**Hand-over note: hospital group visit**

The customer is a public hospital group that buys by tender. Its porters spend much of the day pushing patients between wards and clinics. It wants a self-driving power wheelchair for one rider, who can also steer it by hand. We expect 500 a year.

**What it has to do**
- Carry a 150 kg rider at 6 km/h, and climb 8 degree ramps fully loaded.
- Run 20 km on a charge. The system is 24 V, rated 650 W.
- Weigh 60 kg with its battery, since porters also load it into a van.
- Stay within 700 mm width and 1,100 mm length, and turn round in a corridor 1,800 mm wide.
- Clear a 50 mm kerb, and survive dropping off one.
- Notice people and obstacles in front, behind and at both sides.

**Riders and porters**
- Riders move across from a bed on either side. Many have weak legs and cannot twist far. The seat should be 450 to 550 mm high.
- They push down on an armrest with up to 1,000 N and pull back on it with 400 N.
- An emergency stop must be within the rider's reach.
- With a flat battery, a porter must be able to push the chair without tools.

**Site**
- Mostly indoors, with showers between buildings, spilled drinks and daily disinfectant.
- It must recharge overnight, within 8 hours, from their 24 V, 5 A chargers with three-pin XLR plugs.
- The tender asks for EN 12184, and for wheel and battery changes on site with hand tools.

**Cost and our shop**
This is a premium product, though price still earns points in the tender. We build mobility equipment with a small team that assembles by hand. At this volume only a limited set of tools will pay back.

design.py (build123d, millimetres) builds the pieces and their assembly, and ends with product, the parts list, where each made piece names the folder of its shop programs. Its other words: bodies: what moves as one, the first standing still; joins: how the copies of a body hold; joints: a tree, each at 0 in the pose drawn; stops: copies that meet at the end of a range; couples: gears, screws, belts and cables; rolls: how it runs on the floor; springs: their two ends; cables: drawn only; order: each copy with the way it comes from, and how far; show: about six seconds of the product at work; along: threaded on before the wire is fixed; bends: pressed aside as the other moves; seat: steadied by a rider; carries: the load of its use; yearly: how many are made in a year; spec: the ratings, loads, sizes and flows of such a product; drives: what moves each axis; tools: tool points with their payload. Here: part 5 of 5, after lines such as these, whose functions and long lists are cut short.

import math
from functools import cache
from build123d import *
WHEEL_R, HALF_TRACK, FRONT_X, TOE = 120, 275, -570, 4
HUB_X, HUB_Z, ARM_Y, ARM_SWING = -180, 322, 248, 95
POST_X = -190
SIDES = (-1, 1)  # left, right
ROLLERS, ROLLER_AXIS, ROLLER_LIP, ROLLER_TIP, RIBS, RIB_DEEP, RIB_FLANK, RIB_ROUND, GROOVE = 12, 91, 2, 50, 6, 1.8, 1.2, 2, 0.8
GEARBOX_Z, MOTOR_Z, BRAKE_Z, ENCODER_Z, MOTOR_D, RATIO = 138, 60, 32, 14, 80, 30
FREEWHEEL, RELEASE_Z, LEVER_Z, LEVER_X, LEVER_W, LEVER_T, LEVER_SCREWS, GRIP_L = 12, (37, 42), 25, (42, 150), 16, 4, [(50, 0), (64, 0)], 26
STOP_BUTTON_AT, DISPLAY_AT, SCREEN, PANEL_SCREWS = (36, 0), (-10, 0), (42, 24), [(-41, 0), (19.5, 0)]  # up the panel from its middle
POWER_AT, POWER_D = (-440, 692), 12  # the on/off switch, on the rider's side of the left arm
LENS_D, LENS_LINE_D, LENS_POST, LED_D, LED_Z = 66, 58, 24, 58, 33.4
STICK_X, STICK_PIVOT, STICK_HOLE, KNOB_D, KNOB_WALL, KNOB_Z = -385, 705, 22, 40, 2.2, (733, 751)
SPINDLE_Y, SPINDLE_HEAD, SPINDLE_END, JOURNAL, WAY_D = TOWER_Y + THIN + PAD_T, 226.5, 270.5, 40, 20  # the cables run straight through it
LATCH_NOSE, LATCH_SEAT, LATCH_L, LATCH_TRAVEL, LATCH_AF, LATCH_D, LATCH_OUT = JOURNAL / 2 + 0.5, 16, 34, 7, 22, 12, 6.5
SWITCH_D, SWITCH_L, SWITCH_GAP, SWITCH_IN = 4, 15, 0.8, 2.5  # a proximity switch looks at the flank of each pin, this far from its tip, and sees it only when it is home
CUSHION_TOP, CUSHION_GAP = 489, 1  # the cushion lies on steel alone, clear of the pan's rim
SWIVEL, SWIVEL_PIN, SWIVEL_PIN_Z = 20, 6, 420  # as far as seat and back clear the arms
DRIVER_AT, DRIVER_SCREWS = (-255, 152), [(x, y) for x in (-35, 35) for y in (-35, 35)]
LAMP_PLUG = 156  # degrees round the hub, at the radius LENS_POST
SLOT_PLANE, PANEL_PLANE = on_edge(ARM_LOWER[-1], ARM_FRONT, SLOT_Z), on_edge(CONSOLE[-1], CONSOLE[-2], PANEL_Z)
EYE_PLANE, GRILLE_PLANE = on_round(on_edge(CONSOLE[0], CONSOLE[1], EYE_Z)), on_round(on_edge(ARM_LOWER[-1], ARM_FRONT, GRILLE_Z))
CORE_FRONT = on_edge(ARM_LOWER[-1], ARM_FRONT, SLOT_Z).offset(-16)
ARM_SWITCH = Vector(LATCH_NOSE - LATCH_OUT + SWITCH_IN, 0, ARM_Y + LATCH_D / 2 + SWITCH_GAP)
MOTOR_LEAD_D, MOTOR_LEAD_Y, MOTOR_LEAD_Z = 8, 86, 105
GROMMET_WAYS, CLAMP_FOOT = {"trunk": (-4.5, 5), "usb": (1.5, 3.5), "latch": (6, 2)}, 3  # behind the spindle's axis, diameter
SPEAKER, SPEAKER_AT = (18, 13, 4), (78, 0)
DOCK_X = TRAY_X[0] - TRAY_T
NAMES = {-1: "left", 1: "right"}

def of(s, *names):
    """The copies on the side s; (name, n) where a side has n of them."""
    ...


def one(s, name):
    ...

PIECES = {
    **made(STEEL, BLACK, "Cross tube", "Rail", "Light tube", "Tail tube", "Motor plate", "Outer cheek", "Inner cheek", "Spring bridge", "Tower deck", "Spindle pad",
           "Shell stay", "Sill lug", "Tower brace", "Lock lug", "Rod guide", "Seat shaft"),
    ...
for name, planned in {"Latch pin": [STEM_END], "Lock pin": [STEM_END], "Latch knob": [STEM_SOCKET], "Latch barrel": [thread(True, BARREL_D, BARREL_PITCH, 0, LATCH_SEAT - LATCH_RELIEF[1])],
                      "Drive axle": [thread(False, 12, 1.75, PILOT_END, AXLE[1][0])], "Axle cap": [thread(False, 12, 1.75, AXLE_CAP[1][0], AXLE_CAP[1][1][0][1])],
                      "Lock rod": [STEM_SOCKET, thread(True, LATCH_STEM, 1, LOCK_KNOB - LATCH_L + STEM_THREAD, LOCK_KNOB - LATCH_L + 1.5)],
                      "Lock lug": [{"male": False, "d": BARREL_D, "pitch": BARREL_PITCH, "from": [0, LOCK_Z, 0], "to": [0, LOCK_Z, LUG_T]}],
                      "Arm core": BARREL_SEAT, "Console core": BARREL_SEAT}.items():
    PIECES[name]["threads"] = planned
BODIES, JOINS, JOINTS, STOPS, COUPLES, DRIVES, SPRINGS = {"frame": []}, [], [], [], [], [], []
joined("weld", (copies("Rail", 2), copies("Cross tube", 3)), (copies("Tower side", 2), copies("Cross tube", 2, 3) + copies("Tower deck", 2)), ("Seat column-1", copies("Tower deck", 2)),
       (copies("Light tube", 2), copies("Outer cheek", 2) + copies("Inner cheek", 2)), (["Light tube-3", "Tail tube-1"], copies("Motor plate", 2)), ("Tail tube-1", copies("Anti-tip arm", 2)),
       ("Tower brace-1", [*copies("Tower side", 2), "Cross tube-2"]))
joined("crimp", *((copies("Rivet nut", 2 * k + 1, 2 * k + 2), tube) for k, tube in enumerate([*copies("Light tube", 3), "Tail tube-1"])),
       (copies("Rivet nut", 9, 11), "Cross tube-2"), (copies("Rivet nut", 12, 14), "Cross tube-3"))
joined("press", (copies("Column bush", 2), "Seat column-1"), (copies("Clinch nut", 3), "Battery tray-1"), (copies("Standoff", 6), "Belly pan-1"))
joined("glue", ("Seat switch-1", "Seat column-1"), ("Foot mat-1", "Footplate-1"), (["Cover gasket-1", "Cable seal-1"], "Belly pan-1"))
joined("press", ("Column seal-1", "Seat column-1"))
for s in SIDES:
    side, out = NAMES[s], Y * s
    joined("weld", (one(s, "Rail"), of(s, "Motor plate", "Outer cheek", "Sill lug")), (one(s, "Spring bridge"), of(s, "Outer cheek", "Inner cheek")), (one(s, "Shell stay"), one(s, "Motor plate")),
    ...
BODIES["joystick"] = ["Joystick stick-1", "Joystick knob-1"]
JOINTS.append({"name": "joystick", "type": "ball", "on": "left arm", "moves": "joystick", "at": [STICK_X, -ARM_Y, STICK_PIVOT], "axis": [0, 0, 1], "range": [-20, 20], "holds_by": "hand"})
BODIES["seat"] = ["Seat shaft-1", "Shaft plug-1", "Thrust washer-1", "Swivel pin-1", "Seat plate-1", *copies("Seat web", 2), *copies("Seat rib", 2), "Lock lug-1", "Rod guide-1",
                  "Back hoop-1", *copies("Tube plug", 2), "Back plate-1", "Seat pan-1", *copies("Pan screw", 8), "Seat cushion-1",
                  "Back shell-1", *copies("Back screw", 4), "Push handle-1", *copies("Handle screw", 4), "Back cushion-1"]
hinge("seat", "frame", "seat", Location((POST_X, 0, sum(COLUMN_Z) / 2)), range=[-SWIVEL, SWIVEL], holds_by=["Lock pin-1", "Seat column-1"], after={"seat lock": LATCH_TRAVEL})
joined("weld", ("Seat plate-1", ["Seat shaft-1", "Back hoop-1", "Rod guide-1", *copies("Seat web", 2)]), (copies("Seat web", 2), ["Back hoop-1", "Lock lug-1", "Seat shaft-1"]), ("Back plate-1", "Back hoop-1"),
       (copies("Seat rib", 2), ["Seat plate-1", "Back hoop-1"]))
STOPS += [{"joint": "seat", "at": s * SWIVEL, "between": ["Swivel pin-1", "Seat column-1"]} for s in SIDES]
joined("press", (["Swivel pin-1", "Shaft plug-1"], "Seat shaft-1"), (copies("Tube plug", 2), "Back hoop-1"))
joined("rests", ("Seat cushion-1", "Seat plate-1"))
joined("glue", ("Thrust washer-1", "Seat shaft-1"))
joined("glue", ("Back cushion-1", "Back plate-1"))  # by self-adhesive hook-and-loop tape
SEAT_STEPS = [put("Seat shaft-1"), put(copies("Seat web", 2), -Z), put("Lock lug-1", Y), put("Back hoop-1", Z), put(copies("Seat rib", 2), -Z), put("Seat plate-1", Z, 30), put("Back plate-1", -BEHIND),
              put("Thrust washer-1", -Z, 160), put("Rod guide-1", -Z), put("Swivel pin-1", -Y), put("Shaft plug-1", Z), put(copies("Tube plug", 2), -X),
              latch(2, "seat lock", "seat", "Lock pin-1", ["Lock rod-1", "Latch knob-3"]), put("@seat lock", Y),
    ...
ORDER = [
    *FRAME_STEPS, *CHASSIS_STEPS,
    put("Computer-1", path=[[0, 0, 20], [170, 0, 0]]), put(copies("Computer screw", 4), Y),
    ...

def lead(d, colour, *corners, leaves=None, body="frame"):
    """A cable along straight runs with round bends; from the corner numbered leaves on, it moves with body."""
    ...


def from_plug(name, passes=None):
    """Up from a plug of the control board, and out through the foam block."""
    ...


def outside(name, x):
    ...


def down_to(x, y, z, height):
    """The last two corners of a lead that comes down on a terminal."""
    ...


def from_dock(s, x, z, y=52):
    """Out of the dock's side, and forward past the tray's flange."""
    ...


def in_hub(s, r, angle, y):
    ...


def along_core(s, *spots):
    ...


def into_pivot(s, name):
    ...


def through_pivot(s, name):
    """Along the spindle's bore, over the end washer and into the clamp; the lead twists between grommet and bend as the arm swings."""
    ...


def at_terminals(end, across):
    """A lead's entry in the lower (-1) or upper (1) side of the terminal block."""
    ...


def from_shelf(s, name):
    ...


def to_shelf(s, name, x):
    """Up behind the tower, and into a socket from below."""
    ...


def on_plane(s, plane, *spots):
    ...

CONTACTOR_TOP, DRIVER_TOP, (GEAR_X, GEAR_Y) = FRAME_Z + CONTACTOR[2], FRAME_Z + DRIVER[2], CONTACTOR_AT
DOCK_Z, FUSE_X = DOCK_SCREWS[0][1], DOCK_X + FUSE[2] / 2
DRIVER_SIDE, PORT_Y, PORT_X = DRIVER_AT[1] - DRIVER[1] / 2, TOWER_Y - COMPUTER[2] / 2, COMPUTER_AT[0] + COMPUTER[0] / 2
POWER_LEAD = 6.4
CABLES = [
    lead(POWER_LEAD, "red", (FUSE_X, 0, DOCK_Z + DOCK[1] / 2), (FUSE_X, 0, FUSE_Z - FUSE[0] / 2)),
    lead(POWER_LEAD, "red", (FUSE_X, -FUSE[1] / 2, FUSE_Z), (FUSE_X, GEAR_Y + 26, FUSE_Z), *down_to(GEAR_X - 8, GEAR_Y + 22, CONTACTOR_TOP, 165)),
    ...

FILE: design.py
for s in SIDES:
    side = NAMES[s]
    limb, switch_lead = f"{side} arm", [(HUB_X + x, s * (SPINDLE_END + 8), HUB_Z) for x in (GROMMET_WAYS["latch"][0] - 2, ARM_SWITCH.X)]
    CABLES += [
        lead(POWER_LEAD, "black", *from_dock(s, DOCK_X + 14, DOCK_Z - 5, 50)[:2], (-148, s * 48, DOCK_Z - 5), (-152, s * 44, 152), (-256, s * 24, 148), (-256, s * 64, 124), *down_to(DRIVER_AT[0], s * 130, DRIVER_TOP, 124)),
        lead(MOTOR_LEAD_D, "black", (-240, s * DRIVER_SIDE, 86), (-240, s * 85, 86),
             *((x, s * MOTOR_LEAD_Y, z) for x, z in ((-176, MOTOR_LEAD_Z), (-116, MOTOR_LEAD_Z), (-74, WHEEL_R), (0.5 - MOTOR_D / 2, WHEEL_R)))),
        lead(4, "grey", *from_plug(f"{side} driver"), outside(f"{side} driver", -142), (-142, s * 8, 140), (-220, s * 40, 141), *down_to(-220, s * 120, DRIVER_TOP, 126)),
        lead(4, "black", *from_plug(f"{side} brake"), outside(f"{side} brake", -110), (-66, s * 48, WHEEL_R), (-36, s * 48, WHEEL_R)),
        lead(4, "grey", *from_plug(f"{side} encoder"), outside(f"{side} encoder", -110), (-56, s * 22, WHEEL_R), (-19, s * 22, WHEEL_R)),
        lead(5, "black", *from_plug(limb), outside(limb, -136), *to_shelf(s, "trunk", -136)),
        lead(3, "black", *from_plug(f"{side} latch"), outside(f"{side} latch", -128), *to_shelf(s, "latch", -128)),
        lead(2, "black", *from_shelf(s, "latch"), *into_pivot(s, "latch"), *switch_lead, (HUB_X + ARM_SWITCH.X, s * (ARM_SWITCH.Z + SWITCH_L), HUB_Z)),
        lead(5, "black", *from_shelf(s, "trunk"), *through_pivot(s, "trunk"), *along_core(s, (80, 2, 17), *at_terminals(-1, 0)[::-1]), leaves=4, body=limb),
        lead(3.5, "grey", (PORT_X, PORT_Y, 244 + 6 * s), (-128, PORT_Y, 244 + 6 * s), (-126, s * 64, HUB_Z + 12), (HUB_X + GROMMET_WAYS["usb"][0], s * 64, HUB_Z + 6), *through_pivot(s, "usb"),
             *along_core(s, (80, 8, 22), (188, 16, 21)), *on_plane(s, CORE_FRONT, (-100, s * 19, -8), (-80, s * 15, 5), (-58, 0, 8.5), (-36, 0, 8.5)), leaves=6, body=limb),
        lead(3, "black", *along_core(s, *at_terminals(-1, 8), (62, 14, 24), (40, 15, 24)), in_hub(s, LENS_POST + 8, LAMP_PLUG, ARM_Y + LED_Z - 4), in_hub(s, LENS_POST, LAMP_PLUG, ARM_Y + LED_Z), leaves=0, body=limb)]
UP_THE_ARM = [(-283, -267, 474), (-368, -266, 564), (-430, -266, 646), (-454, -265, 700)]
CABLES += [lead(d, "black", *corners, leaves=0, body="left arm") for d, *corners in (
    (3.5, *along_core(-1, *at_terminals(1, -2)), *UP_THE_ARM, *on_plane(-1, PANEL_PLANE, (-14, 13, -26), (-14, 13, -7))),
    (3, *along_core(-1, *at_terminals(1, -7)), *((x + 3, y, z + 2) for x, y, z in UP_THE_ARM),
     *on_plane(-1, PANEL_PLANE, (-10, 19, -27), (12, 19, -27), (STOP_BUTTON_AT[0], 20, -16), (STOP_BUTTON_AT[0], 8, -16))),
    (2, *along_core(-1, *at_terminals(1, 3)), *((x - 3, y, z - 2) for x, y, z in UP_THE_ARM[:-1]), (-424, -266, 694), (-424, -240, 694), (POWER_AT[0], -242, POWER_AT[1]), (POWER_AT[0], -232, POWER_AT[1])),
    (3, *on_plane(-1, PANEL_PLANE, (-28, -12, -7), (-28, -12, -20)), (-448, 10 - ARM_Y, 700), (STICK_X - 15, 10 - ARM_Y, 700)),
    (2.5, *on_plane(-1, PANEL_PLANE, (-4, 9, -7), (-4, 9, -32)), *on_plane(-1, EYE_PLANE, (0, 0, -21), (0, 0, -12))))]
CABLES += [lead(1.4, colour, *on_plane(-1, PANEL_PLANE, (-22, v + 7, -7), (-22, v + 7, -32)),
                *on_plane(-1, CORE_FRONT, *((SPEAKER_AT[0] + u, v, w) for u, w in ((44, 1), (24, 2), (SPEAKER[0] / 2, 2)))), leaves=0, body="left arm") for colour, v in (("red", 5), ("black", 3))]

product = {
    "name": "Pathfynder smart wheelchair", "yearly": 500, "pieces": PIECES, "bodies": BODIES, "joins": JOINS, "joints": JOINTS, "stops": STOPS, "couples": COUPLES, "drives": DRIVES, "springs": SPRINGS,
    "bends": [of(s, "Bump buffer", "Swing arm") for s in SIDES],
    "rolls": {"along": [-1, 0, 0], "wheels": [*([f"{NAMES[s]} drive wheel", one(s, "Tyre")] for s in SIDES), *([f"{NAMES[s]} omni wheel", *of(s, ("Roller tread", ROLLERS))] for s in SIDES)]},
    "cables": CABLES, "order": ORDER, "seat": "Seat cushion-1",
    "carries": [{"on": ["Seat cushion-1"], "newtons": 1470}],
    "tools": [{"on": "Seat cushion-1", "at": [POST_X, 0, CUSHION_TOP], "payload_kg": 150}],
    "show": [{"move": {"joystick.tilt": 18}, "seconds": 0.3}, {"move": {"roll": 700}, "seconds": 2}, {"move": {"joystick.tilt": 0, "left latch": LATCH_TRAVEL, "right latch": LATCH_TRAVEL}, "seconds": 0.4},
             {"move": {"left arm": ARM_SWING, "right arm": ARM_SWING, "seat lock": LATCH_TRAVEL}, "seconds": 1.5},
             {"move": {"seat": SWIVEL, "left freewheel": FREEWHEEL, "right freewheel": FREEWHEEL}, "seconds": 1.5}, {"light": True, "seconds": 0.5}],
    "spec": {"grams": 60000, "size": [940, 640, 890], "volts": 24, "watts": 650},
}
